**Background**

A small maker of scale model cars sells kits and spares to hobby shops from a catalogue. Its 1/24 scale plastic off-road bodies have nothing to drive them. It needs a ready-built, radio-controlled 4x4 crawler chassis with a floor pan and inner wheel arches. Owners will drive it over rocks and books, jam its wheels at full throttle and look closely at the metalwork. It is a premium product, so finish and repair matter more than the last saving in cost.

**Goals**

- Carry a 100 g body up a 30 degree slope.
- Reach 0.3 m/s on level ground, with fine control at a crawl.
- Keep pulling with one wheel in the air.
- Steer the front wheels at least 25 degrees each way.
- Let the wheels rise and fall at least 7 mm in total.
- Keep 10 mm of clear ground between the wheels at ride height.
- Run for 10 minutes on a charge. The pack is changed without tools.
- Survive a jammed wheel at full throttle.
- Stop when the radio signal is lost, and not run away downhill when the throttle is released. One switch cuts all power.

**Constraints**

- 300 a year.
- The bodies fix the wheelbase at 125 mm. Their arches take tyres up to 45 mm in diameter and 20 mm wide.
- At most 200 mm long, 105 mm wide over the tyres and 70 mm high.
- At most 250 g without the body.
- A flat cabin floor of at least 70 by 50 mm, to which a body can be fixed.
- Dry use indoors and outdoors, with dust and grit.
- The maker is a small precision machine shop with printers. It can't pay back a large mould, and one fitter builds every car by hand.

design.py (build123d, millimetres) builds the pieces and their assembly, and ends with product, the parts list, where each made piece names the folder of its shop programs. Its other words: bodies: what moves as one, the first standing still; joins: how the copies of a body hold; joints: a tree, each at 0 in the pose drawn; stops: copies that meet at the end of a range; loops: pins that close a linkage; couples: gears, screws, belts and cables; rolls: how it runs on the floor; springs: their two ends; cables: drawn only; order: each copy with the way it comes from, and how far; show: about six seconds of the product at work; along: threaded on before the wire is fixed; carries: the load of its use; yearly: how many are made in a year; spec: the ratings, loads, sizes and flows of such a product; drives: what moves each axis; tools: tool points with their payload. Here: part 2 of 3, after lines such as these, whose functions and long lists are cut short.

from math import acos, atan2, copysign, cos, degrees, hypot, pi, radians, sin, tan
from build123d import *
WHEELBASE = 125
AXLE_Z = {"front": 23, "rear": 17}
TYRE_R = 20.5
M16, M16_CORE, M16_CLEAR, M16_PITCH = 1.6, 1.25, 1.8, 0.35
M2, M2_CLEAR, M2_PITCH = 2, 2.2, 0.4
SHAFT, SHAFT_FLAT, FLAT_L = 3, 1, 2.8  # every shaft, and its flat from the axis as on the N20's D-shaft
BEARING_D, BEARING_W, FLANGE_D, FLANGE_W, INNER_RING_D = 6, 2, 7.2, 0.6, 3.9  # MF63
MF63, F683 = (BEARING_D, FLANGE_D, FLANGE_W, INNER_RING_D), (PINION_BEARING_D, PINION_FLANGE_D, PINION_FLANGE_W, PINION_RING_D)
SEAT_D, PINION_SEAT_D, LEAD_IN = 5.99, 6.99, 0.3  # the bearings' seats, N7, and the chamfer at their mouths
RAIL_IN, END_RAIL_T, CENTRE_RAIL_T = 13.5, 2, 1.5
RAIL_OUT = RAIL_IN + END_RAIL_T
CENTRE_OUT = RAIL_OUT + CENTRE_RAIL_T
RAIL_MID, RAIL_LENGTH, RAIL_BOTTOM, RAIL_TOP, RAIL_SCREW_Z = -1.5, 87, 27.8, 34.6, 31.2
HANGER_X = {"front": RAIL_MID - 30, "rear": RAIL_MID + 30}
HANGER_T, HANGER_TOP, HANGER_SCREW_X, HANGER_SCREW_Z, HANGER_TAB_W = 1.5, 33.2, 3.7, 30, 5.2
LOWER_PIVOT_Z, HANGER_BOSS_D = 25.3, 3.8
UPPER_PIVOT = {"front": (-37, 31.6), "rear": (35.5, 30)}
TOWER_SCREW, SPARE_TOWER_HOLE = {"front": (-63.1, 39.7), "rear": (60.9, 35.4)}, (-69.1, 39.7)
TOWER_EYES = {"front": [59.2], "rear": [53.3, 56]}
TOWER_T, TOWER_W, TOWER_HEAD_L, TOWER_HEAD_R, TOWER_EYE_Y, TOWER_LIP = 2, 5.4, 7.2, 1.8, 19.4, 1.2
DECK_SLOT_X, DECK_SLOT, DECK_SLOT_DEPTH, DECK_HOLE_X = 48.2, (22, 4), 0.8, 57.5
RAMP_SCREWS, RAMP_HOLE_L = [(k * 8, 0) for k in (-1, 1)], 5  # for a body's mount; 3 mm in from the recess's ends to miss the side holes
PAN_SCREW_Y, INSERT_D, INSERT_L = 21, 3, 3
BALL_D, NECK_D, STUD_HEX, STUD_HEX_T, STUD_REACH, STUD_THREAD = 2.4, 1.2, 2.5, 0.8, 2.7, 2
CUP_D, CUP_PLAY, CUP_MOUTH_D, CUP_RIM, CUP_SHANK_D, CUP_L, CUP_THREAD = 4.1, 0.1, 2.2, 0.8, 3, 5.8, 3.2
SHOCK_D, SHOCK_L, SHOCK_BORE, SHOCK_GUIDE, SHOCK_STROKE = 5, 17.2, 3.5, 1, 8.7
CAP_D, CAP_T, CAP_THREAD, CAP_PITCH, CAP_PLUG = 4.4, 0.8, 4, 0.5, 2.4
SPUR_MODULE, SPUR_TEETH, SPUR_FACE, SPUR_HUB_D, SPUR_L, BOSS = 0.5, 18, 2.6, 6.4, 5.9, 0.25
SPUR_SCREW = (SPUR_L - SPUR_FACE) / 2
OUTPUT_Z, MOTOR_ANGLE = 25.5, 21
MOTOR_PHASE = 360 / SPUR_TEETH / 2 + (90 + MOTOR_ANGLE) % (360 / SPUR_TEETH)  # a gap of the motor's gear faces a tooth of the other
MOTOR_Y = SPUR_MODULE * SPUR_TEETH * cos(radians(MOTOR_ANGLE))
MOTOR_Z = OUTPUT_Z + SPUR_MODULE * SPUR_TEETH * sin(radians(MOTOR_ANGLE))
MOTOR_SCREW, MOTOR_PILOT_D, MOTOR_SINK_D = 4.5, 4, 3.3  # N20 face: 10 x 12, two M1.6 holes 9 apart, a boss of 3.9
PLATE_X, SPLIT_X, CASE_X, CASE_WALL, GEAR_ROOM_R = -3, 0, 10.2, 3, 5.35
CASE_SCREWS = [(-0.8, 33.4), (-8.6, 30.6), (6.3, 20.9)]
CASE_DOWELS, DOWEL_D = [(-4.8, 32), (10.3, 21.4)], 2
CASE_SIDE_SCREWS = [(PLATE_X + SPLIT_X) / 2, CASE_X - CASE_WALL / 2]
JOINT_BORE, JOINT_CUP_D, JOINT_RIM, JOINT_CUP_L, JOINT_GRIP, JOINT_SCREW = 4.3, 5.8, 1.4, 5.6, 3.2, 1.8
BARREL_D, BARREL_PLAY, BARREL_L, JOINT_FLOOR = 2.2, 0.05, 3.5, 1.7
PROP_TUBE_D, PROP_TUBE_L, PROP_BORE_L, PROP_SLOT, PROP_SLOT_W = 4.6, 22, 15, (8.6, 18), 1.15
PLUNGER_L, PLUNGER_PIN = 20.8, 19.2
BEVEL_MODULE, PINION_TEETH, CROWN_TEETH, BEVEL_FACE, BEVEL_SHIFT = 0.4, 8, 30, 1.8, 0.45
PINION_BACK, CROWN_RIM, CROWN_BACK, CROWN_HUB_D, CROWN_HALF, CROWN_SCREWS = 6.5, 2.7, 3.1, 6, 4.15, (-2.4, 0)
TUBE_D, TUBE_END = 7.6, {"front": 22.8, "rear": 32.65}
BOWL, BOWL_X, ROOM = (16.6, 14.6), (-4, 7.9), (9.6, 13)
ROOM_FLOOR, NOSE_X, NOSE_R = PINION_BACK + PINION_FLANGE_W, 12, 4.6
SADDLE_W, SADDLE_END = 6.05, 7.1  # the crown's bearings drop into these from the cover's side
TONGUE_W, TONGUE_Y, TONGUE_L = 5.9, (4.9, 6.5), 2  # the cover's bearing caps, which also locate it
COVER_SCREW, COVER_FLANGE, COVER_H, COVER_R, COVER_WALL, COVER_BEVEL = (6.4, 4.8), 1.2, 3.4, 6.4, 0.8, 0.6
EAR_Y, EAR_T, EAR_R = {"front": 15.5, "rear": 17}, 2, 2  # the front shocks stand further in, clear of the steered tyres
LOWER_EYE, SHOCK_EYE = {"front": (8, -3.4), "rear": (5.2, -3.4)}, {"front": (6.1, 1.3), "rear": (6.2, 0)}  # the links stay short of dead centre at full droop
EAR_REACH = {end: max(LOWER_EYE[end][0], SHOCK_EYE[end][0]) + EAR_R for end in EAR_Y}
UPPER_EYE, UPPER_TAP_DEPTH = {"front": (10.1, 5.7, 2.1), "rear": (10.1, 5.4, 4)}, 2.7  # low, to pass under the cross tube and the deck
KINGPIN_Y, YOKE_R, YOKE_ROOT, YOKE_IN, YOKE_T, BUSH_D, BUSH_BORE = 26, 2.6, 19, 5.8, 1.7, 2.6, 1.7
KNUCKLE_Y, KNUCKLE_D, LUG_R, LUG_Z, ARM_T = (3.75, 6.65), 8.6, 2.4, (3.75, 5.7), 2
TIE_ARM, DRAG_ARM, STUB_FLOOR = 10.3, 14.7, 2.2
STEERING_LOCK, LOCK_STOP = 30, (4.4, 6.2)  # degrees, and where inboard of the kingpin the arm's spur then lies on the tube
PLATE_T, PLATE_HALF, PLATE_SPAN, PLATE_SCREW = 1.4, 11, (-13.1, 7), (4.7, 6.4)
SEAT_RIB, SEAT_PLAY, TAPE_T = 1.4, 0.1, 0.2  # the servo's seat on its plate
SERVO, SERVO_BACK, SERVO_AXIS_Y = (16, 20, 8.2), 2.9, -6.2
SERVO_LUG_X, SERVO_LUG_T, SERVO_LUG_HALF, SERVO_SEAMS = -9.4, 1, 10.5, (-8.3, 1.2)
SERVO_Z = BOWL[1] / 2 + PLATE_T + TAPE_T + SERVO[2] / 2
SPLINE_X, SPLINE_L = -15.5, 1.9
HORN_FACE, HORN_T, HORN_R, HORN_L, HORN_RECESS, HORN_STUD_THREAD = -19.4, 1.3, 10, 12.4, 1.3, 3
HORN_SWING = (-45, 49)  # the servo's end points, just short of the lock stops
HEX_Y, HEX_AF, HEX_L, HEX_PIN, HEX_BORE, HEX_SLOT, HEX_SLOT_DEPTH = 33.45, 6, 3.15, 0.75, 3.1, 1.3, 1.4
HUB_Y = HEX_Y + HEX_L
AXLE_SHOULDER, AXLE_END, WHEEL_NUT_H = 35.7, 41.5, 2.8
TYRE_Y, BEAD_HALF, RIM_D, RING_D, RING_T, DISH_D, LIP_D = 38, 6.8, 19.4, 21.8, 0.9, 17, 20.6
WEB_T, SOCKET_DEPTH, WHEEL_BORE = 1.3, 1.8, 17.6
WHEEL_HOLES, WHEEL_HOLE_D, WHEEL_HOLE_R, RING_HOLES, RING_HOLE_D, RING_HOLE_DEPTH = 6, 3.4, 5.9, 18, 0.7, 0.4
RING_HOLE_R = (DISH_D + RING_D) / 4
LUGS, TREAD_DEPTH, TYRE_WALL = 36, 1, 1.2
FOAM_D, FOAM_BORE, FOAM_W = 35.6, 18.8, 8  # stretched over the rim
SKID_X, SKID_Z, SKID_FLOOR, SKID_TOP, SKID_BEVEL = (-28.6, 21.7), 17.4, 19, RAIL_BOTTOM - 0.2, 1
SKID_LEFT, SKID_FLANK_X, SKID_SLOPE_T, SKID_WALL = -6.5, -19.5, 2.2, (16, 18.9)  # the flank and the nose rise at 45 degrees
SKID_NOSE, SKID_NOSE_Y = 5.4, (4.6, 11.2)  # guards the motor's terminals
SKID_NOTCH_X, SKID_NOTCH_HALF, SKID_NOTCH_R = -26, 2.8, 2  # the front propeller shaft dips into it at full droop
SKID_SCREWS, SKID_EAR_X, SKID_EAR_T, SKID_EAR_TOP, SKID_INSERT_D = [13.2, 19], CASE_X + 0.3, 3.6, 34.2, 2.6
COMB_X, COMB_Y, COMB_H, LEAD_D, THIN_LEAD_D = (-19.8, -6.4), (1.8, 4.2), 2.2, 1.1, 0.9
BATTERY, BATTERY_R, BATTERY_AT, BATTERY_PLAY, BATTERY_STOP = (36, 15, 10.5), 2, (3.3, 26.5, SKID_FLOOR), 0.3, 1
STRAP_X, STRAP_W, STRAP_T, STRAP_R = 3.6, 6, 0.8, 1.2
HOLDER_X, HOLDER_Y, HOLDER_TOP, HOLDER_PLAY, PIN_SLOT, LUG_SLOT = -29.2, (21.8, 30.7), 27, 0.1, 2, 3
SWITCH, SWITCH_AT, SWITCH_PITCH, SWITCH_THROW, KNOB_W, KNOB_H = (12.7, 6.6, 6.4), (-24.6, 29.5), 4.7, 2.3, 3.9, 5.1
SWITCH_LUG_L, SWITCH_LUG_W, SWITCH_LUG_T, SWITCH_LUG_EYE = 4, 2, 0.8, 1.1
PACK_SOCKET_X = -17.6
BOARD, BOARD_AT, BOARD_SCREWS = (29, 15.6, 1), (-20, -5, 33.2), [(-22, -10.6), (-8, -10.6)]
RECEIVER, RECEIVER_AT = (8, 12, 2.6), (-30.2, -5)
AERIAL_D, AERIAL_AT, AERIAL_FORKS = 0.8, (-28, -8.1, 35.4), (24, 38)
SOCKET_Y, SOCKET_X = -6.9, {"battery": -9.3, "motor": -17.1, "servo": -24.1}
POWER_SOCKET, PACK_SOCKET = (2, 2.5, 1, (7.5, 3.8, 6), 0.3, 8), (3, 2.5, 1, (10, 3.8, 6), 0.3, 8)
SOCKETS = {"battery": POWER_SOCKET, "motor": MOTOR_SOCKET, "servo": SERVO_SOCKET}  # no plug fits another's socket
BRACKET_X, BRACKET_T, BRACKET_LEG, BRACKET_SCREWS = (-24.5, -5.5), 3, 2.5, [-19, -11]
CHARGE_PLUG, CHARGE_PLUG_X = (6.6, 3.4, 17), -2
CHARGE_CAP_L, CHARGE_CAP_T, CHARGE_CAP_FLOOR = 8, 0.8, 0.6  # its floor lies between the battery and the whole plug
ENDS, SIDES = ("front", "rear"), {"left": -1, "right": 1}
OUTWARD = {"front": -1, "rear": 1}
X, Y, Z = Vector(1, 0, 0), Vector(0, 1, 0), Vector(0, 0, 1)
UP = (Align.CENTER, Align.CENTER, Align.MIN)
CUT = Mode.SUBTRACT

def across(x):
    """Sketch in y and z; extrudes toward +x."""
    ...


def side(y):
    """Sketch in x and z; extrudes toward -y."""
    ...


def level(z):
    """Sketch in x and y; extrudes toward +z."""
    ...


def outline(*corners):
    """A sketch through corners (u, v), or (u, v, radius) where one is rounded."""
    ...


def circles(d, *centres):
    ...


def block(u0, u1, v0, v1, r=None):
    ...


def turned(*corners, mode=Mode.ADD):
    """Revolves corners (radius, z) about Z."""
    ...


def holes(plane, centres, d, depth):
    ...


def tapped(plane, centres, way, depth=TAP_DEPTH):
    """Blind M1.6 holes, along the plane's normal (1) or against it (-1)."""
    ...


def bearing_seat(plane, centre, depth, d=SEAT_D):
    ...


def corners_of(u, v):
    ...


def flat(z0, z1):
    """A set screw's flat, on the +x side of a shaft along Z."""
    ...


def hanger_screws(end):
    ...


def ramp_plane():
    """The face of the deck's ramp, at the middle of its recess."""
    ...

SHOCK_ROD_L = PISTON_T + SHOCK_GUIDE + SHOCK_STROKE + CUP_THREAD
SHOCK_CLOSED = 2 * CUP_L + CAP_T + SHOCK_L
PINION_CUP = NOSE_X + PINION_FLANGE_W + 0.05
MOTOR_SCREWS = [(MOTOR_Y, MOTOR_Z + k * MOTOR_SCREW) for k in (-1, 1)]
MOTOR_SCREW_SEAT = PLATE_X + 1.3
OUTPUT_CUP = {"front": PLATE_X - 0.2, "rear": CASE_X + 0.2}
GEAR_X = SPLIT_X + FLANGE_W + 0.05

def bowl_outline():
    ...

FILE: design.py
def make_axle_housing(end):
    half, eyes, (eye_x, eye_y, seat) = TUBE_END[end], [LOWER_EYE[end], SHOCK_EYE[end]], UPPER_EYE[end]
    with BuildPart() as housing:
        extrude(side(0) * circles(TUBE_D), amount=half, both=True)
        bowl = bowl_outline() if end == "rear" else outline((-BOWL[0] / 2, -BOWL[1] / 2, 3.3), (BOWL[0] / 2, -BOWL[1] / 2, 3.3), (BOWL[0] / 2, BOWL[1] / 2, 0.5), (-BOWL[0] / 2, BOWL[1] / 2, 0.5))
        extrude(across(BOWL_X[0]) * bowl, amount=BOWL_X[1] - BOWL_X[0])
        nose = [(2, -NOSE_R, 4), (eye_y + 1.7, seat - NOSE_R, 1), (eye_y + 1.7, seat), (3.8, seat, 1.3), (2, NOSE_R, 3)]
        extrude(across(BOWL_X[1]) * outline(*nose, *[(-y, *rest) for y, *rest in nose[::-1]]), amount=NOSE_X - BOWL_X[1])
        reach, low, high = EAR_REACH[end], LOWER_EYE[end][1] - EAR_R, max(SHOCK_EYE[end][1] + EAR_R, TUBE_D / 2)
        for way in (-1, 1):
            face = side(way * (EAR_Y[end] + EAR_T))
            extrude(face * outline((0, low), (reach, low, EAR_R), (reach, high, EAR_R), (0, high)), amount=way * EAR_T)
            holes(face, eyes, M16, way * EAR_T)
            if end == "front":  # the yoke for the knuckle
                root, tip = way * YOKE_ROOT, way * (KINGPIN_Y + YOKE_R)
                extrude(side(root) * block(0, YOKE_R, low, high), amount=way * (YOKE_ROOT - EAR_Y[end] - EAR_T))
                extrude(level(0) * outline((-YOKE_R, root), (YOKE_R, root), (YOKE_R, tip, 2.5), (-YOKE_R, tip, 2.5)), amount=YOKE_IN + YOKE_T, both=True)
                extrude(side(way * half) * block(-TUBE_D, TUBE_D, -YOKE_IN, YOKE_IN), amount=-way * 10, mode=CUT)
                holes(level(-10), [(0, way * KINGPIN_Y)], BUSH_D, 20)
            else:
                bearing_seat(side(way * half), (0, 0), way * BEARING_W)
        holes(side(half), [(0, 0)], SEAT_D, 2 * half)
        extrude(across(BOWL_X[0]) * block(-ROOM[0] / 2, ROOM[0] / 2, -ROOM[1] / 2, ROOM[1] / 2, 1.6), amount=ROOM_FLOOR - BOWL_X[0], mode=CUT)
        extrude(across(BOWL_X[0]) * block(-SADDLE_END, SADDLE_END, -SADDLE_W / 2, SADDLE_W / 2, 0.8), amount=-BOWL_X[0], mode=CUT)
        bearing_seat(across(ROOM_FLOOR), (0, 0), NOSE_X - ROOM_FLOOR, PINION_SEAT_D)
        bearing_seat(across(NOSE_X), (0, 0), ROOM_FLOOR - NOSE_X, PINION_SEAT_D)
        tapped(across(BOWL_X[0]), corners_of(*COVER_SCREW), 1)
        tapped(level(seat), [(eye_x, k * eye_y) for k in (-1, 1)], -1, UPPER_TAP_DEPTH)
        if end == "front":
            tapped(level(BOWL[1] / 2), [(PLATE_SCREW[0], k * PLATE_SCREW[1]) for k in (-1, 1)], -1)
    return housing.part


def make_front_housing():
    return make_axle_housing("front")


def make_rear_housing():
    return make_axle_housing("rear")


def make_axle_cover():
    """Its two tongues enter the saddles and clamp the crown gear's bearings."""
    face, (y0, y1) = across(BOWL_X[0]), TONGUE_Y
    with BuildPart() as cover:
        extrude(face * bowl_outline(), amount=-COVER_FLANGE)
        extrude(face * circles(2 * COVER_R), amount=-COVER_H)
        chamfer(cover.faces().sort_by(Axis.X)[0].edges(), COVER_BEVEL)
        with BuildSketch(face) as recess:
            Circle(COVER_R - COVER_WALL)
            Rectangle(2 * y0, 2 * COVER_R, mode=Mode.INTERSECT)
            fillet(recess.vertices(), 1.6)
        extrude(amount=COVER_WALL - COVER_H, mode=CUT)
        for k in (-1, 1):
            extrude(face * block(k * y0, k * y1, -TONGUE_W / 2, TONGUE_W / 2), amount=TONGUE_L)
        holes(side(y1), [(0, 0)], BEARING_D, 2 * y1)
        holes(face, corners_of(*COVER_SCREW), M16_CLEAR, -COVER_FLANGE)
    return cover.part


def make_knuckle():
    """The kingpin is the z axis and the stub points to +y. Turned over, it serves the other side."""
    y0, y1 = KNUCKLE_Y
    heel, toe = (Vector(-TUBE_D / 2, -y).rotate(Axis.Z, -STEERING_LOCK) for y in LOCK_STOP)
    with BuildPart() as knuckle:
        extrude(level(0) * outline((-LUG_R, y1), (-LUG_R, -LUG_R, 2.3), (LUG_R, -LUG_R, 2.3), (LUG_R, y1)), amount=LUG_Z[1], both=True)
        extrude(side(y0) * block(-5, 5, -LUG_Z[0], LUG_Z[0]), amount=10, mode=CUT)
        extrude(side(y1) * circles(KNUCKLE_D), amount=y1 - y0)
        arm = outline((-3.5, y1), (-5.6, y1, 2), (-8.6, 1.8, 2), (-DRAG_ARM - 1.8, 1.8, 1.7), (-DRAG_ARM - 1.8, -1.8, 1.7), (-8.6, -1.8, 2),
                      (toe.X, toe.Y, 0.5), (heel.X, heel.Y), (-5.1, y0, 1.3), (-3.5, y0))
        extrude(level(0) * arm, amount=ARM_T / 2, both=True)
        bearing_seat(side(y1), (0, 0), y1 - y0)
        bearing_seat(side(y0), (0, 0), y0 - y1)
        holes(level(-10), [(0, 0), (-TIE_ARM, 0), (-DRAG_ARM, 0)], M16, 20)
    return knuckle.part


BUSH_L = YOKE_IN + YOKE_T + 0.1 - LUG_Z[1]


def make_kingpin_bush():
    with BuildPart() as bush:
        Cylinder(BUSH_D / 2 - 0.02, BUSH_L, align=UP)
        Cylinder(BUSH_BORE / 2, BUSH_L, align=UP, mode=CUT)
    return bush.part


def make_servo_plate():
    """The servo lies on tape between two ribs, which take the steering force; the stubs of its lugs key into their notches."""
    z, notch = BOWL[1] / 2, SERVO_LUG_T / 2 + SEAT_PLAY
    with BuildPart() as plate:
        extrude(level(z) * block(*PLATE_SPAN, -PLATE_HALF, PLATE_HALF, 0.4), amount=PLATE_T + SEAT_RIB)
        extrude(level(z + PLATE_T) * block(*PLATE_SPAN, -SERVO[1] / 2 - SEAT_PLAY, SERVO[1] / 2 + SEAT_PLAY), amount=SEAT_RIB, mode=CUT)
        extrude(level(z + PLATE_T) * block(SERVO_LUG_X - notch, SERVO_LUG_X + notch, -PLATE_HALF, PLATE_HALF), amount=SEAT_RIB, mode=CUT)
        holes(level(z), [(PLATE_SCREW[0], k * PLATE_SCREW[1]) for k in (-1, 1)], M16_CLEAR, PLATE_T)
    return plate.part


# ================================================================ wheels
def make_wheel_hex():
    """The pin drives it by the slot. The nut clamps it on the shaft's shoulder, with the boss 0.2 off the bearing's inner ring."""
    with BuildPart() as hexagon:
        with BuildSketch(level(BOSS)):
            RegularPolygon(HEX_AF / 2, 6, major_radius=False)
            Circle(3.3, mode=Mode.INTERSECT)
        extrude(amount=HEX_L - BOSS)
        Cylinder(INNER_RING_D / 2, BOSS, align=UP)
        holes(level(0), [(0, 0)], HEX_BORE, AXLE_SHOULDER - HEX_Y)
        holes(level(0), [(0, 0)], M2 + 0.1, HEX_L)
        extrude(level(0) * block(-HEX_AF, HEX_AF, -HEX_SLOT / 2, HEX_SLOT / 2), amount=HEX_SLOT_DEPTH, mode=CUT)
    return hexagon.part


BEAD = (TYRE_Y - BEAD_HALF - HUB_Y, TYRE_Y + BEAD_HALF - HUB_Y)
WHEEL_BACK, WHEEL_FACE = BEAD[0] - 0.7, BEAD[1] + RING_T
DISH = [(DISH_D / 2, WHEEL_FACE), (DISH_D / 2, 3.8), (3.5, WEB_T)]


def wheel_section():
    """Corners (radius, z) from the face that the hexagon bears on, outward."""
    inner, face = WHEEL_BACK, WHEEL_FACE
    return [(M2_CLEAR / 2, -SOCKET_DEPTH), (WHEEL_BORE / 2, -SOCKET_DEPTH), (WHEEL_BORE / 2, inner), (LIP_D / 2, inner), (LIP_D / 2, BEAD[0]), (RIM_D / 2, BEAD[0]), (RIM_D / 2, BEAD[1]),
            (RING_D / 2, BEAD[1]), (RING_D / 2, face - 0.2), (RING_D / 2 - 0.2, face), *DISH, (M2_CLEAR / 2, WEB_T)]


def make_wheel():
    with BuildPart() as wheel:
        turned(*wheel_section())
        with BuildSketch(level(-SOCKET_DEPTH)) as socket:
            RegularPolygon(HEX_AF / 2 + 0.04, 6, major_radius=False, rotation=90)
            fillet(socket.vertices(), 0.8)
        extrude(amount=SOCKET_DEPTH, mode=CUT)
        with BuildSketch(level(-SOCKET_DEPTH)):
            with PolarLocations(WHEEL_HOLE_R, WHEEL_HOLES):
                Circle(WHEEL_HOLE_D / 2)
        extrude(amount=BEAD[1], mode=CUT)
        with BuildSketch(level(WHEEL_FACE)):
            with PolarLocations(RING_HOLE_R, RING_HOLES):
                Circle(RING_HOLE_D / 2)
        extrude(amount=-RING_HOLE_DEPTH, mode=CUT)
    return wheel.part


def carcass(wall):
    """The tyre's section (radius, z) under the tread, or with wall its hollow."""
    bead, crown = RIM_D / 2, TYRE_R - TREAD_DEPTH - wall
    ledge, heel, shoulder = BEAD_HALF - 1.4 * wall, RING_D / 2 + 0.2 + wall / 2, (crown - 0.7, 5.6 - wall / 2)
    with BuildSketch(Plane.XZ) as section:
        with BuildLine():
            Polyline((heel, -ledge), (bead - wall, -ledge), (bead - wall, ledge), (heel, ledge))
            for k in (-1, 1):
                ThreePointArc((heel, k * ledge), (15, k * (7.9 - wall)), (shoulder[0], k * shoulder[1]))
            ThreePointArc((shoulder[0], -shoulder[1]), (crown, 0), shoulder)
        make_face()
    return section.sketch


def tread_lugs():
    """Two pitches of tread: on each side slanted blocks, and stepped shoulder lugs that run down the sidewall, a long one and a short one."""
    pitch, half = 360 / LUGS, []
    with BuildPart() as crown:
        turned((TYRE_R - 1.9, -0.5), (TYRE_R, -0.5), (TYRE_R - 0.25, 4), (TYRE_R - 1.9, 4))
        extrude(Plane.YZ.offset(TYRE_R - 3) * outline((-1.4, -0.45), (2.65, 3.6), (0.2, 3.6), (-2.6, 0.75)), amount=4, mode=Mode.INTERSECT)
    steps = [(TYRE_R - 1.9, 4.3), (TYRE_R - 0.4, 4.3), (TYRE_R - 0.8, 6.5), (TYRE_R - 1.7, 6.9), (TYRE_R - 1.9, 7.7), (16.6, 8.3)]
    for k, foot in enumerate(([(16.3, 8.6), (14, 8.4), (13.7, 7.3)], [(15.4, 8.3), (15.2, 7.3)])):
        with BuildPart() as shoulder:
            revolve(Plane.XZ * outline(*steps, *foot, (17, 6.6)), Axis.Z, 0.62 * pitch)
        half += [crown.part.rotate(Axis.Z, k * pitch), shoulder.part.rotate(Axis.Z, (k + 0.1) * pitch)]
    return half + [mirror(lug, Plane.XY, mode=Mode.PRIVATE).rotate(Axis.Z, pitch / 2) for lug in half]


def make_tyre(hollow=True):
    lugs = tread_lugs()
    with BuildPart() as tyre:
        revolve(carcass(0), Axis.Z)
        with PolarLocations(0, LUGS // 2):
            add(lugs)
        for k in (-1, 1):  # the rib that guards the rim
            turned((12.2, k * 6.9), (12.3, k * 7.8), (12.8, k * 7.9), (13, k * 7.2))
        if hollow:
            revolve(carcass(TYRE_WALL), Axis.Z, mode=CUT)
    return tyre.part


def make_tyre_foam():
    with BuildPart() as foam:
        Cylinder(FOAM_D / 2, FOAM_W, align=UP)
        Cylinder(FOAM_BORE / 2, FOAM_W, align=UP, mode=CUT)
    return foam.part


# ================================================================ electrics
def make_skid_plate():
    """Closes the belly under the case, the motor and the controller. Its shelf outside the right-hand rail takes the battery, its socket and the switch."""
    (x0, x1), (inner, outer), (y0, y1), (pack_x, pack_y, _), (switch_x, switch_y) = SKID_X, SKID_WALL, HOLDER_Y, BATTERY_AT, SWITCH_AT
    front, rear = (pack_x + k * (BATTERY[0] / 2 + BATTERY_PLAY) for k in (-1, 1))
    edge, stop, lip = pack_y + BATTERY[1] / 2, rear + BATTERY_STOP, CENTRE_OUT + 0.2
    rise, strap, ear = SKID_TOP - SKID_Z, STRAP_W / 2 + 0.2, RAIL_OUT - SKID_EAR_T
    (_, socket_w, socket_h), socket_x = PACK_SOCKET[3], PACK_SOCKET_X - PACK_SOCKET[4]

    def well(x, width, y_from, y_to, z=SKID_FLOOR):
        extrude(level(z) * block(x - width / 2, x + width / 2, y_from, y_to), amount=HOLDER_TOP - z, mode=CUT)

    with BuildPart() as skid:
        extrude(level(SKID_Z) * outline((x0 - SKID_BEVEL, SKID_LEFT), (x1, SKID_LEFT), (x1, lip), (stop, lip), (stop, edge, 1), (x0 - SKID_BEVEL, edge, 2)), amount=SKID_FLOOR - SKID_Z)
        extrude(side(edge) * outline((x0, SKID_Z), (x0 - SKID_BEVEL, SKID_Z), (x0 - SKID_BEVEL, SKID_Z + SKID_BEVEL)), amount=edge - SKID_LEFT, mode=CUT)
        extrude(level(SKID_Z) * block(x0 - SKID_NOSE, SKID_NOTCH_X, -SKID_NOTCH_HALF, SKID_NOTCH_HALF, SKID_NOTCH_R), amount=SKID_FLOOR - SKID_Z, mode=CUT)
        extrude(side(SKID_NOSE_Y[1]) * outline((x0, SKID_Z), (x0 - SKID_NOSE + 0.6, SKID_Z + SKID_NOSE - 0.6), (x0 - SKID_NOSE + 0.6, SKID_Z + SKID_NOSE), (x0 - SKID_NOSE + SKID_SLOPE_T, SKID_Z + SKID_NOSE),
                                               (x0 + SKID_SLOPE_T, SKID_Z)), amount=SKID_NOSE_Y[1] - SKID_NOSE_Y[0])
        extrude(across(SKID_FLANK_X) * outline((SKID_LEFT, SKID_Z), (SKID_LEFT - rise + 0.4, SKID_TOP - 0.4), (SKID_LEFT - rise + 0.4, SKID_TOP), (SKID_LEFT - rise + SKID_SLOPE_T, SKID_TOP),
                                               (SKID_LEFT + SKID_SLOPE_T, SKID_Z)), amount=x1 - SKID_FLANK_X)
        extrude(level(SKID_FLOOR) * block(front, x1, inner, outer), amount=SKID_TOP - SKID_FLOOR)
        extrude(level(SKID_FLOOR) * block(front, x1, lip, outer), amount=BATTERY[2])  # keeps the cells off the rail and its screws
        extrude(across(SKID_EAR_X) * outline((-RAIL_OUT, SKID_EAR_TOP), (-RAIL_OUT, SKID_Z + SKID_LEFT + RAIL_OUT), (-ear, SKID_Z + SKID_LEFT + ear), (-ear, SKID_EAR_TOP)), amount=x1 - SKID_EAR_X)
        extrude(across(SKID_EAR_X) * outline((RAIL_OUT, SKID_EAR_TOP), (RAIL_OUT, SKID_TOP), (inner, SKID_TOP), (inner, SKID_FLOOR), (ear, SKID_FLOOR), (ear, SKID_EAR_TOP)), amount=x1 - SKID_EAR_X)
        for way in (-1, 1):
            holes(side(way * RAIL_OUT), [(x, RAIL_SCREW_Z) for x in SKID_SCREWS], SKID_INSERT_D, way * SKID_EAR_T)
        extrude(level(SKID_FLOOR) * block(rear, stop, lip, edge - 1), amount=BATTERY[2])  # stops the battery, short of the link hanger
        extrude(level(SKID_FLOOR) * block(*COMB_X, *COMB_Y), amount=COMB_H)  # keeps the leads under the propeller shaft
        for name, d in (("battery", LEAD_D), ("motor", THIN_LEAD_D)):
            for x in pin_row(SOCKETS[name]):
                well(SOCKET_X[name] + x, d, *COMB_Y)
        extrude(level(SKID_FLOOR) * block(HOLDER_X, front, y0, y1), amount=HOLDER_TOP - SKID_FLOOR)
        well(switch_x, SWITCH[1] + 2 * HOLDER_PLAY, switch_y - SWITCH[2] - HOLDER_PLAY, switch_y + HOLDER_PLAY)
        well(switch_x, KNOB_W + 0.6, switch_y, y1, SKID_FLOOR + (SWITCH[0] - SWITCH_THROW - KNOB_W) / 2 - 0.5)
        well(socket_x, socket_w + 2 * HOLDER_PLAY, y1 - socket_h, y1)
        for x, width in ((switch_x, LUG_SLOT), (PACK_SOCKET_X, PIN_SLOT)):
            well(x, width, y0, switch_y)
        extrude(level(SKID_Z) * block(STRAP_X - strap, STRAP_X + strap, lip, edge), amount=STRAP_T, mode=CUT)
        for span in ((lip, edge - BATTERY[1] + STRAP_R), (edge - STRAP_R, edge)):
            extrude(level(SKID_Z) * block(STRAP_X - strap, STRAP_X + strap, *span), amount=SKID_EAR_TOP - SKID_Z, mode=CUT)
    return skid.part


def make_board_bracket():
    seat, leg = BOARD_AT[2], BRACKET_LEG - RAIL_OUT
    with BuildPart() as bracket:
        extrude(across(BRACKET_X[0]) * outline((-RAIL_OUT, RAIL_SCREW_Z - 1.8), (leg, RAIL_SCREW_Z - 1.8), (leg, seat), (-8.8, seat), (-8.8, seat + BRACKET_T), (-RAIL_OUT, seat + BRACKET_T)), amount=BRACKET_X[1] - BRACKET_X[0])
        holes(side(-RAIL_OUT), [(x, RAIL_SCREW_Z) for x in BRACKET_SCREWS], M16, -BRACKET_LEG)
        holes(level(seat), BOARD_SCREWS, M16, BRACKET_T)
    return bracket.part


def on_board(x, y):
    """The board's own coordinates of a place in the chassis."""
    return (x - BOARD_AT[0], BOARD_AT[1] - y)


def pin_row(socket):
    pins, pitch = socket[:2]
    return [(k - (pins - 1) / 2) * pitch for k in range(pins)]


def make_controller_board():
    """Fitted parts down, so that its plugs are reached from under the chassis."""
    with BuildPart() as board:
        extrude(block(-BOARD[0] / 2, BOARD[0] / 2, -BOARD[1] / 2, BOARD[1] / 2), amount=BOARD[2])
        holes(level(0), [on_board(*screw) for screw in BOARD_SCREWS], M16_CLEAR, BOARD[2])
        for name, socket in SOCKETS.items():
            holes(level(0), [on_board(SOCKET_X[name] + x, SOCKET_Y) for x in pin_row(socket)], socket[2], BOARD[2])
    return board.part


# ================================================================ bought parts
def make_cap_screw(d, length):
    head = {M16: 3, M2: 3.8}[d] / 2
    with BuildPart() as screw:
        turned((0, -length), (0.38 * d, -length), (d / 2, 0.12 * d - length), (d / 2, 0), (head, 0), (head, 0.9 * d), (head - 0.07 * d, d), (0, d))
        with BuildSketch(level(d)):
            RegularPolygon(0.75, 6, major_radius=False)
        extrude(amount=-0.55 * d, mode=CUT)
    return screw.part


def make_pan_screw(length):
    with BuildPart() as screw:
        turned((0, -length), (0.6, -length), (M16 / 2, 0.2 - length), (M16 / 2, 0), (1.6, 0), (1.6, 0.6), (1, 1.3), (0, 1.3))
        with BuildSketch(level(1.3)):
            Rectangle(1.6, 0.4)
            Rectangle(0.4, 1.6)
        extrude(amount=-0.7, mode=CUT)
    return screw.part


def make_set_screw(length):
    with BuildPart() as screw:
        turned((0, -length), (0.6, -length), (M16 / 2, 0.2 - length), (M16 / 2, 0), (0, 0))
        with BuildSketch():
            RegularPolygon(0.35, 6, major_radius=False)
        extrude(amount=-0.8, mode=CUT)
    return screw.part


def make_nut():
    with BuildPart() as nut:
        with BuildSketch():
            RegularPolygon(1.6, 6, major_radius=False)
            Circle(M16 / 2, mode=CUT)
        extrude(amount=1.3)
    return nut.part


def make_wheel_nut():
    with BuildPart() as nut:
        with BuildSketch():
            RegularPolygon(2, 6, major_radius=False)
        extrude(amount=1.8)
        turned((0, 1.8), (1.9, 1.8), (1.9, WHEEL_NUT_H - 0.4), (1.5, WHEEL_NUT_H), (0, WHEEL_NUT_H))
        Cylinder(M2 / 2, WHEEL_NUT_H, align=UP, mode=CUT)
    return nut.part


def make_insert(d=M2, outside=INSERT_D):
    with BuildPart() as insert:
        turned((d / 2, 0), (outside / 2, 0), (outside / 2, -INSERT_L), (d / 2, -INSERT_L))
    return insert.part


def make_pin(d, length):
    r, half = d / 2, length / 2
    with BuildPart() as pin:
        turned((0, -half), (0.8 * r, -half), (r, 0.1 * d - half), (r, half - 0.1 * d), (0.8 * r, half), (0, half))
    return pin.part


def make_inner_ring(size=MF63):
    """z = 0 is the underside of the bearing's flange; the body points down."""
    _, _, top, ring_d = size
    with BuildPart() as ring:
        turned((SHAFT / 2, top), (ring_d / 2, top), (ring_d / 2, top - BEARING_W), (SHAFT / 2, top - BEARING_W))
        chamfer(ring.edges().filter_by(GeomType.CIRCLE).group_by(SortBy.RADIUS)[0], 0.15)
    return ring.part


def make_outer_ring(size=MF63):
    d, flange_d, top, ring_d = size
    r, shield, bottom = ring_d / 2 + 0.05, d / 2 - 0.4, top - BEARING_W
    with BuildPart() as ring:
        turned((r, top - 0.1), (shield, top - 0.1), (shield, top), (flange_d / 2, top), (flange_d / 2, 0), (d / 2, 0), (d / 2, bottom), (shield, bottom), (shield, bottom + 0.1), (r, bottom + 0.1))
    return ring.part


def make_gearmotor():
    """N20: the face is z = 0 and the shaft points up."""
    with BuildPart() as motor:
        for z0, z1 in ((0, -2), (-4.6, -5.4), (-8.2, -9)):
            extrude(level(z0) * block(-6, 6, -5, 5, 0.5), amount=z1 - z0)
        extrude(circles(1.8, (3.6, -3.4), (-3.6, 3.4)), amount=-9)
        extrude(circles(6.4, (0, 0)), amount=-9)
        with BuildSketch(level(-9)):
            Circle(6)
            Rectangle(12, 10, mode=Mode.INTERSECT)
        extrude(amount=-15)
        extrude(level(-24) * circles(5), amount=-1.2)
        for k in (-1, 1):
            extrude(level(-24) * block(k * 3.5 - 0.15, k * 3.5 + 0.15, -0.75, 0.75), amount=-1.5)
        extrude(circles(3.9), amount=0.6)
        holes(level(0.6), [(0, 0)], SHAFT + 0.06, -4.6)
        holes(level(0), [(k * MOTOR_SCREW, 0) for k in (-1, 1)], M16, -2)
    return motor.part


def make_gearmotor_shaft():
    with BuildPart() as shaft:
        turned((0, -4), (SHAFT / 2, -4), (SHAFT / 2, 9.27), (0, 9.27))
        flat(1.5, 9.27)
    return shaft.part


def spline(play):
    return outline(*[((1.95 + play - 0.25 * (k % 2)) * cos(k * pi / 15), (1.95 + play - 0.25 * (k % 2)) * sin(k * pi / 15)) for k in range(30)])


def make_servo():
    """In the axle's frame, lying on its side."""
    long, wide, high = SERVO
    z0, z1, front, axis = SERVO_Z - high / 2, SERVO_Z + high / 2, SERVO_BACK - long, (SERVO_AXIS_Y, SERVO_Z)
    with BuildPart() as servo:
        extrude(across(front) * block(-wide / 2, wide / 2, z0, z1, 0.6), amount=long)
        chamfer(servo.faces().sort_by(Axis.X)[0].edges(), 0.4)
        for x in SERVO_SEAMS:  # between the gear case, the body and the back
            extrude(across(x) * block(-wide, wide, z0 - 1, z1 + 1), amount=0.3, mode=CUT)
            extrude(across(x) * block(0.15 - wide / 2, wide / 2 - 0.15, z0 + 0.15, z1 - 0.15, 0.45), amount=0.3)
        extrude(across(SERVO_LUG_X) * block(-SERVO_LUG_HALF, SERVO_LUG_HALF, z0 + 0.1, z0 + 2.4, 0.3), amount=SERVO_LUG_T / 2, both=True)  # stubs of the lugs, which are cut back to pass between the rails
        extrude(across(front) * circles(7.4, axis), amount=SPLINE_X - front)
        extrude(across(front) * circles(4.4, (SERVO_AXIS_Y + 4.4, SERVO_Z)), amount=SPLINE_X - front + 0.5)
        holes(across(SPLINE_X), [axis], 3.36, 3)
    return servo.part


def make_servo_tape():
    with BuildPart() as tape:
        extrude(level(BOWL[1] / 2 + PLATE_T) * block(SERVO_BACK - SERVO[0] + 0.5, SERVO_BACK - 0.5, 1 - SERVO[1] / 2, SERVO[1] / 2 - 1), amount=TAPE_T)
    return tape.part


def make_servo_output():
    with BuildPart() as output:
        extrude(circles(3.3), amount=-3)
        extrude(spline(0), amount=SPLINE_L)
        holes(level(SPLINE_L), [(0, 0)], M16, -3)
    return output.part


def make_servo_horn():
    """z = 0 is the face of the servo's boss; the arm lies along +x."""
    face = SPLINE_X - HORN_FACE
    with BuildPart() as horn:
        extrude(level(face) * outline((0, -2.4), (HORN_L, -1.4, 1.2), (HORN_L, 1.4, 1.2), (0, 2.4)), amount=-HORN_T)
        extrude(level(0.2) * circles(5.6), amount=face - 0.2)
        extrude(spline(0.02), amount=SPLINE_L, mode=CUT)
        holes(level(0), [(0, 0)], M16_CLEAR, face)
        holes(level(face), [(0, 0)], 3.5, -HORN_RECESS)
        holes(level(face), [(HORN_R, 0)], M16 + 0.05, -HORN_T)  # the outer hole, opened for the stud
    return horn.part


def make_battery():
    with BuildPart() as battery:
        Box(*BATTERY, align=UP)
        fillet(battery.edges().filter_by(Axis.X), BATTERY_R)
    return battery.part


def make_battery_strap():
    """Closed round the shelf, the battery and the charging plug on top of it."""
    (_, wide, high), (_, y, z), (plug_w, plug_t, _) = BATTERY, BATTERY_AT, CHARGE_PLUG
    plug_top = z + high + CHARGE_CAP_FLOOR + plug_t
    lean = atan2(plug_top - z - high, (wide - plug_w) / 2)  # from the battery's edge up to the plug's
    with BuildPart() as strap:
        for t, mode in ((STRAP_T, Mode.ADD), (0, CUT)):
            y0, y1, z0, z1 = y - wide / 2 - t, y + wide / 2 + t, SKID_Z + STRAP_T - t, z + high + t * tan(pi / 4 - lean / 2)
            half, top = plug_w / 2 + t * tan(lean / 2), plug_top + t
            extrude(across(STRAP_X) * outline((y0, z0, STRAP_R + t), (y1, z0, STRAP_R + t), (y1, z1, BATTERY_R + t), (y + half, top), (y - half, top), (y0, z1, BATTERY_R + t)),
                    amount=STRAP_W / 2, both=True, mode=mode)
    return strap.part


def make_switch():
    """z = 0 is its face; the knob slides along x."""
    long, wide, high = SWITCH
    with BuildPart() as switch:
        extrude(block(-long / 2, long / 2, -wide / 2, wide / 2), amount=-high)
        for x in (-SWITCH_PITCH, 0, SWITCH_PITCH):
            extrude(level(-high) * block(x - SWITCH_LUG_T / 2, x + SWITCH_LUG_T / 2, -SWITCH_LUG_W / 2, SWITCH_LUG_W / 2), amount=-SWITCH_LUG_L)
        holes(across(-long / 2), [(0, SWITCH_LUG_W / 2 - SWITCH_LUG_L - high)], SWITCH_LUG_EYE, long)
        slot = (KNOB_W + SWITCH_THROW) / 2
        extrude(block(-slot, slot, -KNOB_W / 2 - 0.05, KNOB_W / 2 + 0.05), amount=-0.5, mode=CUT)
        extrude(level(-0.5) * block(0.5 - long / 2, long / 2 - 0.5, 0.5 - wide / 2, wide / 2 - 0.5), amount=-2.1, mode=CUT)
    return switch.part


def make_switch_knob():
    with BuildPart() as knob:
        extrude(level(-0.55) * block(-4.4, 4.4, 0.55 - SWITCH[1] / 2, SWITCH[1] / 2 - 0.55), amount=-2)
        extrude(level(-0.55) * block(-KNOB_W / 2, KNOB_W / 2, -KNOB_W / 2, KNOB_W / 2), amount=KNOB_H + 0.55)
    return knob.part


def make_receiver():
    """A module with half holes along one edge, soldered flat on the controller."""
    long, wide, high = RECEIVER
    with BuildPart() as receiver:
        Box(long, wide, 0.8, align=UP)
        extrude(level(0.8) * block(0.6 - long / 2, long / 2 - 0.6, -2, wide / 2 - 1.5), amount=high - 0.8)
        with Locations((AERIAL_AT[0] - RECEIVER_AT[0] - 1, AERIAL_AT[1] - RECEIVER_AT[1], 0.8)):
            Box(2, 2, high - 0.8, align=UP)  # U.FL connector of the wire aerial
    return receiver.part

def plug_section(socket):
    """What enters the socket: a block with a key on one side."""
    (long, wide, _), offset = socket[3:5]
    x, y0, y1 = long / 2 - 0.5, 0.5 - offset - wide / 2, wide / 2 - offset - 0.5
    return outline((-x, y0), (x, y0), (x, y1), (0.5, y1), (0.5, y1 + 0.5), (-0.5, y1 + 0.5), (-0.5, y1), (-x, y1))


def make_socket(socket):
    (long, wide, high), offset = socket[3:5]
    with BuildPart() as header:
        extrude(block(-long / 2, long / 2, -offset - wide / 2, wide / 2 - offset), amount=high)
        extrude(level(high) * plug_section(socket), amount=1.2 - high, mode=CUT)
        extrude(circles(socket[2] - 0.1, *[(x, 0) for x in pin_row(socket)]), amount=-2.4)
    return header.part


def make_plug(socket):
    (long, wide, high), offset, plugged = socket[3:]
    with BuildPart() as plug:
        extrude(level(1.2) * plug_section(socket), amount=plugged - 1.2)
        extrude(level(plugged) * block(-long / 2, long / 2, -offset - wide / 2, wide / 2 - offset), amount=-0.7)
    return plug.part


def make_charge_plug():
    """JST RCY: the wires enter at z = 0."""
    wide, thick, long = CHARGE_PLUG
    with BuildPart() as plug:
        extrude(block(-wide / 2, wide / 2, -thick / 2, thick / 2, 0.4), amount=long)
        holes(level(long), [(-1.25, 0), (1.25, 0)], 1, -4)
        for x in (-1.25, 1.25):
            extrude(side(thick / 2) * block(x - 0.6, x + 0.6, long - 6.5, long - 4.5), amount=0.6, mode=CUT)
    return plug.part


def make_charge_cap():
    """In the charging plug's frame. It grips the plug all round and shuts its holes and windows; its floor runs on under the plug, to keep it level beneath the strap."""
    wide, thick, long = CHARGE_PLUG
    half, low, high, mouth = wide / 2 + CHARGE_CAP_T, -thick / 2 - CHARGE_CAP_FLOOR, thick / 2 + CHARGE_CAP_FLOOR, level(long - CHARGE_CAP_L)
    with BuildPart() as cap:
        extrude(level(0) * block(-half, half, low, -thick / 2), amount=long)
        extrude(mouth * block(-half, half, low, high), amount=CHARGE_CAP_L + CHARGE_CAP_T)
        extrude(mouth * block(-wide / 2, wide / 2, -thick / 2, thick / 2, 0.4), amount=CHARGE_CAP_L, mode=CUT)
    return cap.part


# ================================================================ layout: every copy's place and body, the joints, and the order of assembly
RAKE = degrees(atan2(AXLE_Z["front"] - AXLE_Z["rear"], WHEELBASE))
STANCE = Pos(0, 0, TYRE_R) * Rot(0, -RAKE, 0) * Pos(0, 0, -sum(AXLE_Z.values()) / 2)
AXLE = {end: Pos(OUTWARD[end] * WHEELBASE / 2, 0, AXLE_Z[end]) * Rot(0, 0, 180 if end == "rear" else 0) for end in ENDS}
HOME = Location()

places, bodies, joins, joints, loops, couples, springs, stops = {}, {"frame": []}, [], [], [], [], [], []
ROD_L, SHOCK_LENGTH, ball_of = {}, {}, {}


def spot(place, *point):
    return (place * Pos(*point)).position


def heading(place, direction):
    return spot(place, *direction) - place.position


def at(point):
    return [round(v, 4) for v in spot(STANCE, *point)]


def way(direction):
    return [round(v, 5) for v in heading(STANCE, Vector(direction).normalized())]


def aim(origin, z, x=None):
    """A place whose z axis points along z, with its x axis as near to x as it can be."""
    z = Vector(z).normalized()
    return Location(Plane(origin, z_dir=z, x_dir=None if x is None else (x - z * x.dot(z)).normalized()))


def put(piece, place, body="frame"):
    places.setdefault(piece, []).append(STANCE * place)
    bodies.setdefault(body, []).append(f"{piece}-{len(places[piece])}")
    return bodies[body][-1]


def step(copies, direction=None, travel=12):
    return {"put": [copies] if isinstance(copies, str) else copies, **({"from": way(direction), "travel": travel} if direction else {})}


def grouped(name, steps, direction=None, travel=12):
    return [{"group": name, "steps": steps}, step("@" + name, direction, travel)]


def joint(name, kind, on, moves, point, axis, **more):
    joints.append({"name": name, "type": kind, "on": on, "moves": moves, "at": at(point), "axis": way(axis), **more})


def screws(length, points, direction, body="frame", kind="Screw"):
    """M1.6 cap screws with their heads on points, driven against direction."""
    return step([put(f"{kind} M1.6x{length}", aim(p, direction), body) for p in points], direction, length + 2)


def side_screws(length, half, centres, kind="Screw"):
    return [screws(length, [(x, k * half, z) for x, z in centres], k * Y, kind=kind) for k in SIDES.values()]


def set_screw(place, z, body):
    """On the flat of a shaft that lies along the place's z axis."""
    return step(put("Set screw", aim(spot(place, SHAFT_FLAT + 2, 0, z), heading(place, X)), body), heading(place, X), 4)


def bearing(seat, direction, housing, housing_body, shaft_body, travel=4, kind="Bearing", pressed=True):
    """A flanged bearing whose flange lies on seat, on the side that direction points to."""
    outer, inner = put(f"{kind} outer ring", aim(seat, direction), housing_body), put(f"{kind} inner ring", aim(seat, direction), shaft_body)
    if pressed:
        joins.append([outer, housing, "press"])
    return step([outer, inner], direction, travel)


def stud(name, seat, direction, body="frame", piece="Ball stud"):
    ball_of[name] = (Vector(seat) + direction * STUD_REACH, direction, body)
    return step(put(piece, aim(ball_of[name][0], direction), body), direction, 3.1)


def cup(ball, toward, body):
    centre, axis, _ = ball_of[ball]
    along = (toward - centre).normalized()
    return put("Ball cup", Location(Plane(centre, x_dir=along, z_dir=(axis - along * axis.dot(along)).normalized())), body)


def snap_on(name, first, second, swing):
    """The first cup is snapped on; the link then swings about it until the second snaps on."""
    (a, a_axis, _), (b, b_axis, _) = ball_of[first], ball_of[second]
    move = {"put": ["@" + name], "from": way(a_axis), "travel": 2.1}
    if swing:
        move["turn"] = {"at": at(a), "axis": way((b - a).cross(b_axis)), "angle": round(degrees(2.6 / (b - a).length), 1)}
    return move


def link(name, rod, first, second, carries=False):
    """A rod with a cup at each end. It hangs on the first ball; the second closes a loop, or carries an axle."""
    (a, a_axis, on), (b, b_axis, other) = ball_of[first], ball_of[second]
    ROD_L[rod] = round((b - a).length - 2 * (CUP_L - CUP_THREAD), 1)
    steps = [step(put(rod, aim((a + b) / 2, b - a), name)), step(cup(first, b, name), a - b, 4), step(cup(second, a, name), b - a, 4)]
    joint(name, "ball", on, name, a, b - a)
    if carries:
        joint(other, "ball", name, other, b, b - a)
    else:
        loops.append({"type": "ball", "between": [name, other], "at": at(b), "axis": way(b - a)})
    return [{"group": name, "steps": steps}, snap_on(name, first, second, abs(a_axis.dot(b_axis)) < 0.5)]


def shock(end, hand):
    name = f"{end} {hand} shock"
    (a, _, _), (b, _, axle) = ball_of[name + " top"], ball_of[name + " foot"]
    SHOCK_LENGTH[end], down, rod_body = (b - a).length, (b - a).normalized(), name + " rod"
    mouth, crown = a + down * (CUP_L + CAP_T), b - down * (CUP_L - CUP_THREAD + SHOCK_ROD_L)
    barrel, rod = put("Shock barrel", aim(mouth, down), name), put("Shock rod", aim(crown, down), rod_body)
    spring, foot = put(f"{end.title()} spring", aim(mouth + down * CAP_PLUG, down), name), cup(name + " foot", a, rod_body)
    steps = [step(barrel), step(rod, -down, 26), step(spring, -down, 16), step(put("Shock cap", aim(mouth, down), name), -down, 4),
             step(put("Cap stud", aim(mouth - down * (CAP_T + CUP_THREAD), -down), name), -down, 4), step(cup(name + " top", b, name), -down, 4), step(foot, down, 4)]
    bump = round(SHOCK_LENGTH[end] - SHOCK_CLOSED, 2)
    joint(name, "ball", "frame", name, a, down)
    joint(name + " stroke", "slide", name, rod_body, mouth + down * SHOCK_L, -down, range=[round(bump - SHOCK_STROKE, 2), bump], lifted=True)  # the wheel rides over a rock or into a hollow
    stops.extend([{"joint": name + " stroke", "at": bump, "between": [foot, barrel]}, {"joint": name + " stroke", "at": round(bump - SHOCK_STROKE, 2), "between": [rod, barrel]}])
    loops.append({"type": "ball", "between": [rod_body, axle], "at": at(b), "axis": way(down)})
    springs.append({"copy": spring, "from": [name, at(mouth + down * CAP_PLUG)], "to": [rod_body, at(crown)]})
    return [{"group": name, "steps": steps}, snap_on(name, name + " top", name + " foot", True)]


def universal(name, centre, cup_copy, cup_body, cup_axis, shaft, along, pin_axis):
    """Steps that put a barrel in a shaft's ball, the ball in its cup, a needle through both and a sleeve over the needle; and the barrel's axis."""
    barrel_axis = pin_axis.cross(along)
    barrel = put("Joint barrel", aim(centre, barrel_axis, pin_axis.cross(barrel_axis)), name)
    pin, sleeve = put("Joint needle", aim(centre, pin_axis), cup_body), put("Pin sleeve", aim(centre, cup_axis), cup_body)
    joins.append([sleeve, cup_copy, "glue"])  # with retaining compound
    return [step(shaft), step(barrel, barrel_axis, 5), step(cup_copy, cup_axis, 5), step(pin, pin_axis, 7), step(sleeve, cup_axis, 18)], barrel_axis


def pinned(barrel_body, cup_body, centre, pin_axis):
    """The pin bears at both mouths of the barrel's hole."""
    loops.extend({"between": [barrel_body, cup_body], "at": at(centre + pin_axis * k * BARREL_D / 2), "axis": way(pin_axis)} for k in (-1, 1))


def propeller_shaft(end):
    """Steps for the half on the transfer shaft, for the half on the pinion, and for the pin between them; and the way that they slide apart."""
    out, name = X * OUTWARD[end], f"{end} propeller"
    a, b = Vector(OUTPUT_CUP[end], 0, OUTPUT_Z) + out * JOINT_CUP_L, spot(AXLE[end], PINION_CUP + JOINT_CUP_L, 0, 0)
    along, halves = (b - a).normalized(), []
    for centre, facing, into, piece, body, driver, tag in ((a, along, -out, "Prop tube", name + " tube", "transfer shaft", "inner"), (b, -along, out, "Prop plunger", name + " plunger", f"{end} pinion", "outer")):
        place, shaft = aim(centre, into, -Z), put(piece, aim(centre, facing, Y.cross(facing)), body)
        steps, barrel_axis = universal(f"{name} {tag} barrel", centre, put("Joint cup", place, driver), driver, into, shaft, facing, Y)
        halves.append([*grouped(body, steps, -into, 5), set_screw(place, JOINT_CUP_L - JOINT_SCREW, driver)])
    pin = put("Slide pin", aim(b - along * PLUNGER_PIN, Y), name + " plunger")
    joins.append([pin, shaft, "glue"])  # with retaining compound
    seat = (b - a).length - PLUNGER_PIN
    joint(name + " inner pin", "hinge", "transfer shaft", name + " inner barrel", a, Y)
    joint(name + " inner barrel", "hinge", name + " inner barrel", name + " tube", a, barrel_axis)
    joint(name + " slide", "slide", name + " tube", name + " plunger", a + along * seat, along, range=[round(s - seat, 2) for s in PROP_SLOT])
    joint(name + " outer barrel", "hinge", name + " plunger", name + " outer barrel", b, barrel_axis)
    pinned(name + " outer barrel", f"{end} pinion", b, Y)
    return *halves, step(pin, Y * OUTWARD[end], 6), along


def wheel(name, place, shaft, body):
    """Pin, hexagon, wheel and nut on a shaft's end; the place's z axis points outward from the chassis' middle."""
    out = heading(place, Z)
    pin = put("Spring pin", aim(spot(place, 0, 0, HEX_Y + HEX_PIN), heading(place, Y)), body)
    rim, tyre, foam = put("Wheel", place * Pos(0, 0, HUB_Y), body), put("Tyre", place * Pos(0, 0, TYRE_Y), body), put("Tyre foam", place * Pos(0, 0, TYRE_Y - FOAM_W / 2), body)
    joins.extend([[pin, shaft, "press"], [tyre, rim, "glue"]])
    stretched = {"put": [tyre], "in_place": "opened"}  # the foam is tucked into the tyre, and both are stretched over the rim's lip
    return [step(pin, heading(place, Y), 6), step(put("Wheel hex", place * Pos(0, 0, HEX_Y) * Rot(0, 0, 90), body), out, 8),
            *grouped(name, [step(rim), step(foam, -out, 16), stretched], out, 14), step(put("Wheel nut", place * Pos(0, 0, HUB_Y + WEB_T), body), out, 10)]


def knuckle(hand, k, housing):
    """Steps for one steered corner; its inner shaft slides into the crown gear."""
    name, out, centre = f"{hand} knuckle", k * Y, spot(AXLE["front"], 0, k * KINGPIN_Y, 0)
    arm = put("Knuckle", Pos(centre) * Rot(0 if k > 0 else 180, 0, 0), name)
    stub = put("Stub axle", aim(centre, out, -X), f"{hand} stub")
    inner = put("Long inner shaft" if k < 0 else "Short inner shaft", aim(centre, -out, -X), "front shaft")
    shafts, barrel_axis = universal(f"{hand} steering barrel", centre, stub, f"{hand} stub", out, inner, -out, Z)
    steps = [step(arm), bearing(centre + out * KNUCKLE_Y[0], -out, arm, name, f"{hand} stub", 8), bearing(centre + out * KNUCKLE_Y[1], out, arm, name, f"{hand} stub"),
             *grouped(f"{hand} drive shaft", shafts, -out, 20), stud(f"{hand} tie ball", centre + Vector(-TIE_ARM, 0, ARM_T / 2), Z, name)]
    if k > 0:
        steps.append(stud("drag ball", centre + Vector(-DRAG_ARM, 0, ARM_T / 2), Z, name))
    steps = grouped(name, steps, out, 34)
    for up in (Z, -Z):
        steps += [step(put("Kingpin bush", aim(centre + up * LUG_Z[1], up), name), up, 3), screws(4, [centre + up * (LUG_Z[1] + BUSH_L)], up, name)]
    joint(f"{hand} kingpin", "hinge", "front axle", name, centre, Z, range=[-STEERING_LOCK, STEERING_LOCK])
    stops.append({"joint": f"{hand} kingpin", "at": k * STEERING_LOCK, "between": [arm, housing]})  # the tie rod passes it on to the other knuckle
    joint(f"{hand} front wheel", "hinge", name, f"{hand} stub", centre + out * sum(KNUCKLE_Y) / 2, Y)
    joint(f"{hand} steering barrel", "hinge", "front shaft", f"{hand} steering barrel", centre, barrel_axis)
    pinned(f"{hand} steering barrel", f"{hand} stub", centre, Z)
    wheels.extend(wheel(f"{hand} front wheel", aim(centre - out * KINGPIN_Y, out, -X), stub, f"{hand} stub"))
    return steps


def steering():
    frame, hub = AXLE["front"], spot(AXLE["front"], SPLINE_X, SERVO_AXIS_Y, SERVO_Z)
    place = aim(hub, -X, -Z)
    shelf, servo, tip = put("Servo plate", frame, "front axle"), put("Servo", frame, "front axle"), spot(frame, HORN_FACE, SERVO_AXIS_Y, SERVO_Z - HORN_R)
    tape = put("Servo tape", frame, "front axle")
    joins.extend([[tape, shelf, "glue"], [servo, tape, "glue"]])
    horn = [step(put("Servo horn", place, "servo horn")), stud("horn ball", tip + X * HORN_T, X, "servo horn", "Horn stud"), step(put("Nut M1.6", aim(tip, -X), "servo horn"), -X, 4)]
    plate = [step(shelf), step(tape, Z), step([servo, put("Servo output", place, "servo horn")], Z), *grouped("horn", horn, -X, 8),
             step(put("Pan screw", place * Pos(0, 0, SPLINE_X - HORN_FACE - HORN_RECESS), "servo horn"), -X, 6)]
    joint("steering", "hinge", "front axle", "servo horn", hub, X, range=list(HORN_SWING))
    return [*grouped("servo", plate, Z), screws(4, [spot(frame, PLATE_SCREW[0], k * PLATE_SCREW[1], BOWL[1] / 2 + PLATE_T) for k in (-1, 1)], Z, "front axle"),
            *link("drag link", "Drag link", "horn ball", "drag ball"), *link("tie rod", "Tie rod", "left tie ball", "right tie ball")]


def axle(end, pinion_half):
    frame, body, shaft_body, pinion_body = AXLE[end], f"{end} axle", f"{end} shaft", f"{end} pinion"
    nose, along = heading(frame, X), heading(frame, Y)
    housing = put(f"{end.title()} housing", frame, body)
    gear_place = aim(frame.position, -along, -nose)  # on this side, the twist of forward drive lifts the battery's side of the chassis
    steps = [step(housing), bearing(spot(frame, ROOM_FLOOR, 0, 0), -nose, housing, body, pinion_body, 14, "Pinion bearing"),
             bearing(spot(frame, NOSE_X, 0, 0), nose, housing, body, pinion_body, kind="Pinion bearing")]
    pinion, crown = put("Pinion", aim(frame.position, nose, -Z), pinion_body), put("Crown gear", gear_place, shaft_body)
    steps += [step(pinion, -nose, 20), *pinion_half]
    for k in SIDES.values():
        steps.append(step(bearing(spot(frame, 0, k * ROOM[0] / 2, 0), -k * along, housing, body, shaft_body, pressed=False)["put"], -nose, 10))  # in its saddle, under the cover's tongue
        if end == "rear":
            steps.append(bearing(spot(frame, 0, k * TUBE_END[end], 0), k * along, housing, body, shaft_body))
    steps.append(step(crown, -nose, 12))
    joint(f"{end} pinion", "hinge", body, pinion_body, spot(frame, NOSE_X - 2, 0, 0), X)
    joint(f"{end} wheels", "hinge", body, shaft_body, frame.position, Y)
    couples.append({"follows": f"{end} wheels", "drive": f"{end} pinion", "ratio": PINION_TEETH / CROWN_TEETH, "between": [crown, pinion]})
    for hand, k in SIDES.items():
        ear = spot(frame, 0, 0, 0) + k * Y * EAR_Y[end]
        steps += [stud(f"{end} {hand} lower axle", ear + nose * LOWER_EYE[end][0] + Z * LOWER_EYE[end][1], -k * Y, body),
                  stud(f"{end} {hand} shock foot", ear + k * Y * EAR_T + nose * SHOCK_EYE[end][0] + Z * SHOCK_EYE[end][1], k * Y, body),
                  stud(f"{end} {hand} upper axle", frame.position + nose * UPPER_EYE[end][0] + k * Y * UPPER_EYE[end][1] + Z * UPPER_EYE[end][2], Z, body)]
    if end == "front":
        for hand, k in SIDES.items():
            steps += knuckle(hand, k, housing)
    else:
        shaft = put("Rear shaft", gear_place, shaft_body)
        steps.append(step(shaft, Y, 84))
        for hand, k in SIDES.items():
            wheels.extend(wheel(f"{hand} rear wheel", aim(frame.position, k * Y, -nose), shaft, shaft_body))
    steps += [set_screw(gear_place, z, shaft_body) for z in CROWN_SCREWS]
    steps += [step(put("Axle cover", frame, body), -nose, 6), screws(4, [spot(frame, BOWL_X[0] - COVER_FLANGE, y, z) for y, z in corners_of(*COVER_SCREW)], -nose, body)]
    return steps + (steering() if end == "front" else [])


def transfer_case(tube_halves):
    plate, case, face = put("Motor plate", HOME), put("Transfer case", HOME), (PLATE_X, MOTOR_Y, MOTOR_Z)
    mesh = Vector(0, MOTOR_Y, MOTOR_Z - OUTPUT_Z)
    motor_gear, output_gear = aim((GEAR_X, MOTOR_Y, MOTOR_Z), X, mesh.rotate(Axis.X, MOTOR_PHASE)), aim((GEAR_X, 0, OUTPUT_Z), X, -Z)
    dowels = [put("Dowel", aim((SPLIT_X, y, z), X)) for y, z in CASE_DOWELS]
    joins.extend([dowel, plate, "press"] for dowel in dowels)
    driver, driven = put("Transfer gear", motor_gear, "motor shaft"), put("Transfer gear", output_gear, "transfer shaft")
    joint("motor", "hinge", "frame", "motor shaft", face, X, after={"steering": 0, **{f"{e} {h} shock stroke": 0 for e in ENDS for h in SIDES}})
    joint("transfer shaft", "hinge", "frame", "transfer shaft", (GEAR_X, 0, OUTPUT_Z), X)
    couples.append({"follows": "transfer shaft", "drive": "motor", "ratio": -1, "between": [driven, driver]})
    return [step(plate), step(dowels, X, 4), bearing((SPLIT_X, 0, OUTPUT_Z), X, plate, "frame", "transfer shaft"),
            step([put("Gearmotor", aim(face, X, Z)), put("Gearmotor shaft", aim(face, X, heading(motor_gear, X)), "motor shaft")], -X),
            screws(3, [(MOTOR_SCREW_SEAT, y, z) for y, z in MOTOR_SCREWS], X), step(driver, X, 8), set_screw(motor_gear, SPUR_SCREW, "motor shaft"),
            step(put("Transfer shaft", aim((0, 0, OUTPUT_Z), X, -Z), "transfer shaft"), X, 14), step(driven, X, 15), set_screw(output_gear, SPUR_SCREW, "transfer shaft"),
            *grouped("case", [step(case), bearing((CASE_X - CASE_WALL, 0, OUTPUT_Z), -X, case, "frame", "transfer shaft", 10)], X, 15),
            screws(6, [(PLATE_X, y, z) for y, z in CASE_SCREWS], -X), *tube_halves]


def rails():
    left, right = (put("Centre rail", aim((0, y, 0), -Y, X)) for y in (-RAIL_OUT, CENTRE_OUT))
    steps = [step(left, -Y), step(right, Y), *side_screws(4, CENTRE_OUT, [(x, RAIL_SCREW_Z) for x in CASE_SIDE_SCREWS])]
    for end in ENDS:
        for hand, k in SIDES.items():
            rail = [step(put(f"{end.title()} rail", aim((0, max(k * RAIL_IN, k * RAIL_OUT), 0), -Y, X))), stud(f"{end} {hand} upper frame", (UPPER_PIVOT[end][0], k * RAIL_IN, UPPER_PIVOT[end][1]), -k * Y)]
            hanger = [step(put("Link hanger", Pos(HANGER_X[end], 0, 0) * Rot(0, 0, 90 - 90 * k))), stud(f"{end} {hand} lower frame", (HANGER_X[end], k * CENTRE_OUT, LOWER_PIVOT_Z), -k * Y)]
            steps += [*grouped(f"{end} {hand} rail", rail, Z), *grouped(f"{end} {hand} hanger", hanger, k * Y)]
        steps += side_screws(5, CENTRE_OUT + HANGER_T, hanger_screws(end))
    recess = ramp_plane().offset(-DECK_SLOT_DEPTH)
    steps += grouped("deck", [step(put("Rear deck", HOME)), step([put("Pan screw", Location(recess) * Pos(*centre)) for centre in RAMP_SCREWS], recess.z_dir, 5)], Z)
    for end in ENDS:
        x, inward = TOWER_SCREW[end][0], X * -OUTWARD[end]
        for hand, k in SIDES.items():
            tower = [step(put(f"{end.title()} tower", Pos(x, 0, 0) * Rot(0, 0, 90 - 90 * k))), stud(f"{end} {hand} shock top", Vector(x, k * TOWER_EYE_Y, TOWER_EYES[end][0]) + inward * TOWER_HEAD_L / 2, inward)]
            steps += grouped(f"{end} {hand} tower", tower, k * Y)
        steps += side_screws(4 if end == "front" else 6, RAIL_OUT + TOWER_T, [TOWER_SCREW[end]])
    return steps


SOCKET_AT = {name: aim((x, SOCKET_Y, BOARD_AT[2] - BOARD[2]), -Z, X) for name, x in SOCKET_X.items()}
SWITCH_PLACE = aim((*SWITCH_AT, SKID_FLOOR + SWITCH[0] / 2), Y, Z)
PACK_PLACE = aim((PACK_SOCKET_X, HOLDER_Y[1] - PACK_SOCKET[3][2], SKID_FLOOR + PACK_SOCKET[3][0] / 2), Y, Z)
CHARGE_PLACE = aim((CHARGE_PLUG_X, BATTERY_AT[1], BATTERY_AT[2] + BATTERY[2] + CHARGE_CAP_FLOOR + CHARGE_PLUG[1] / 2), X, Y)
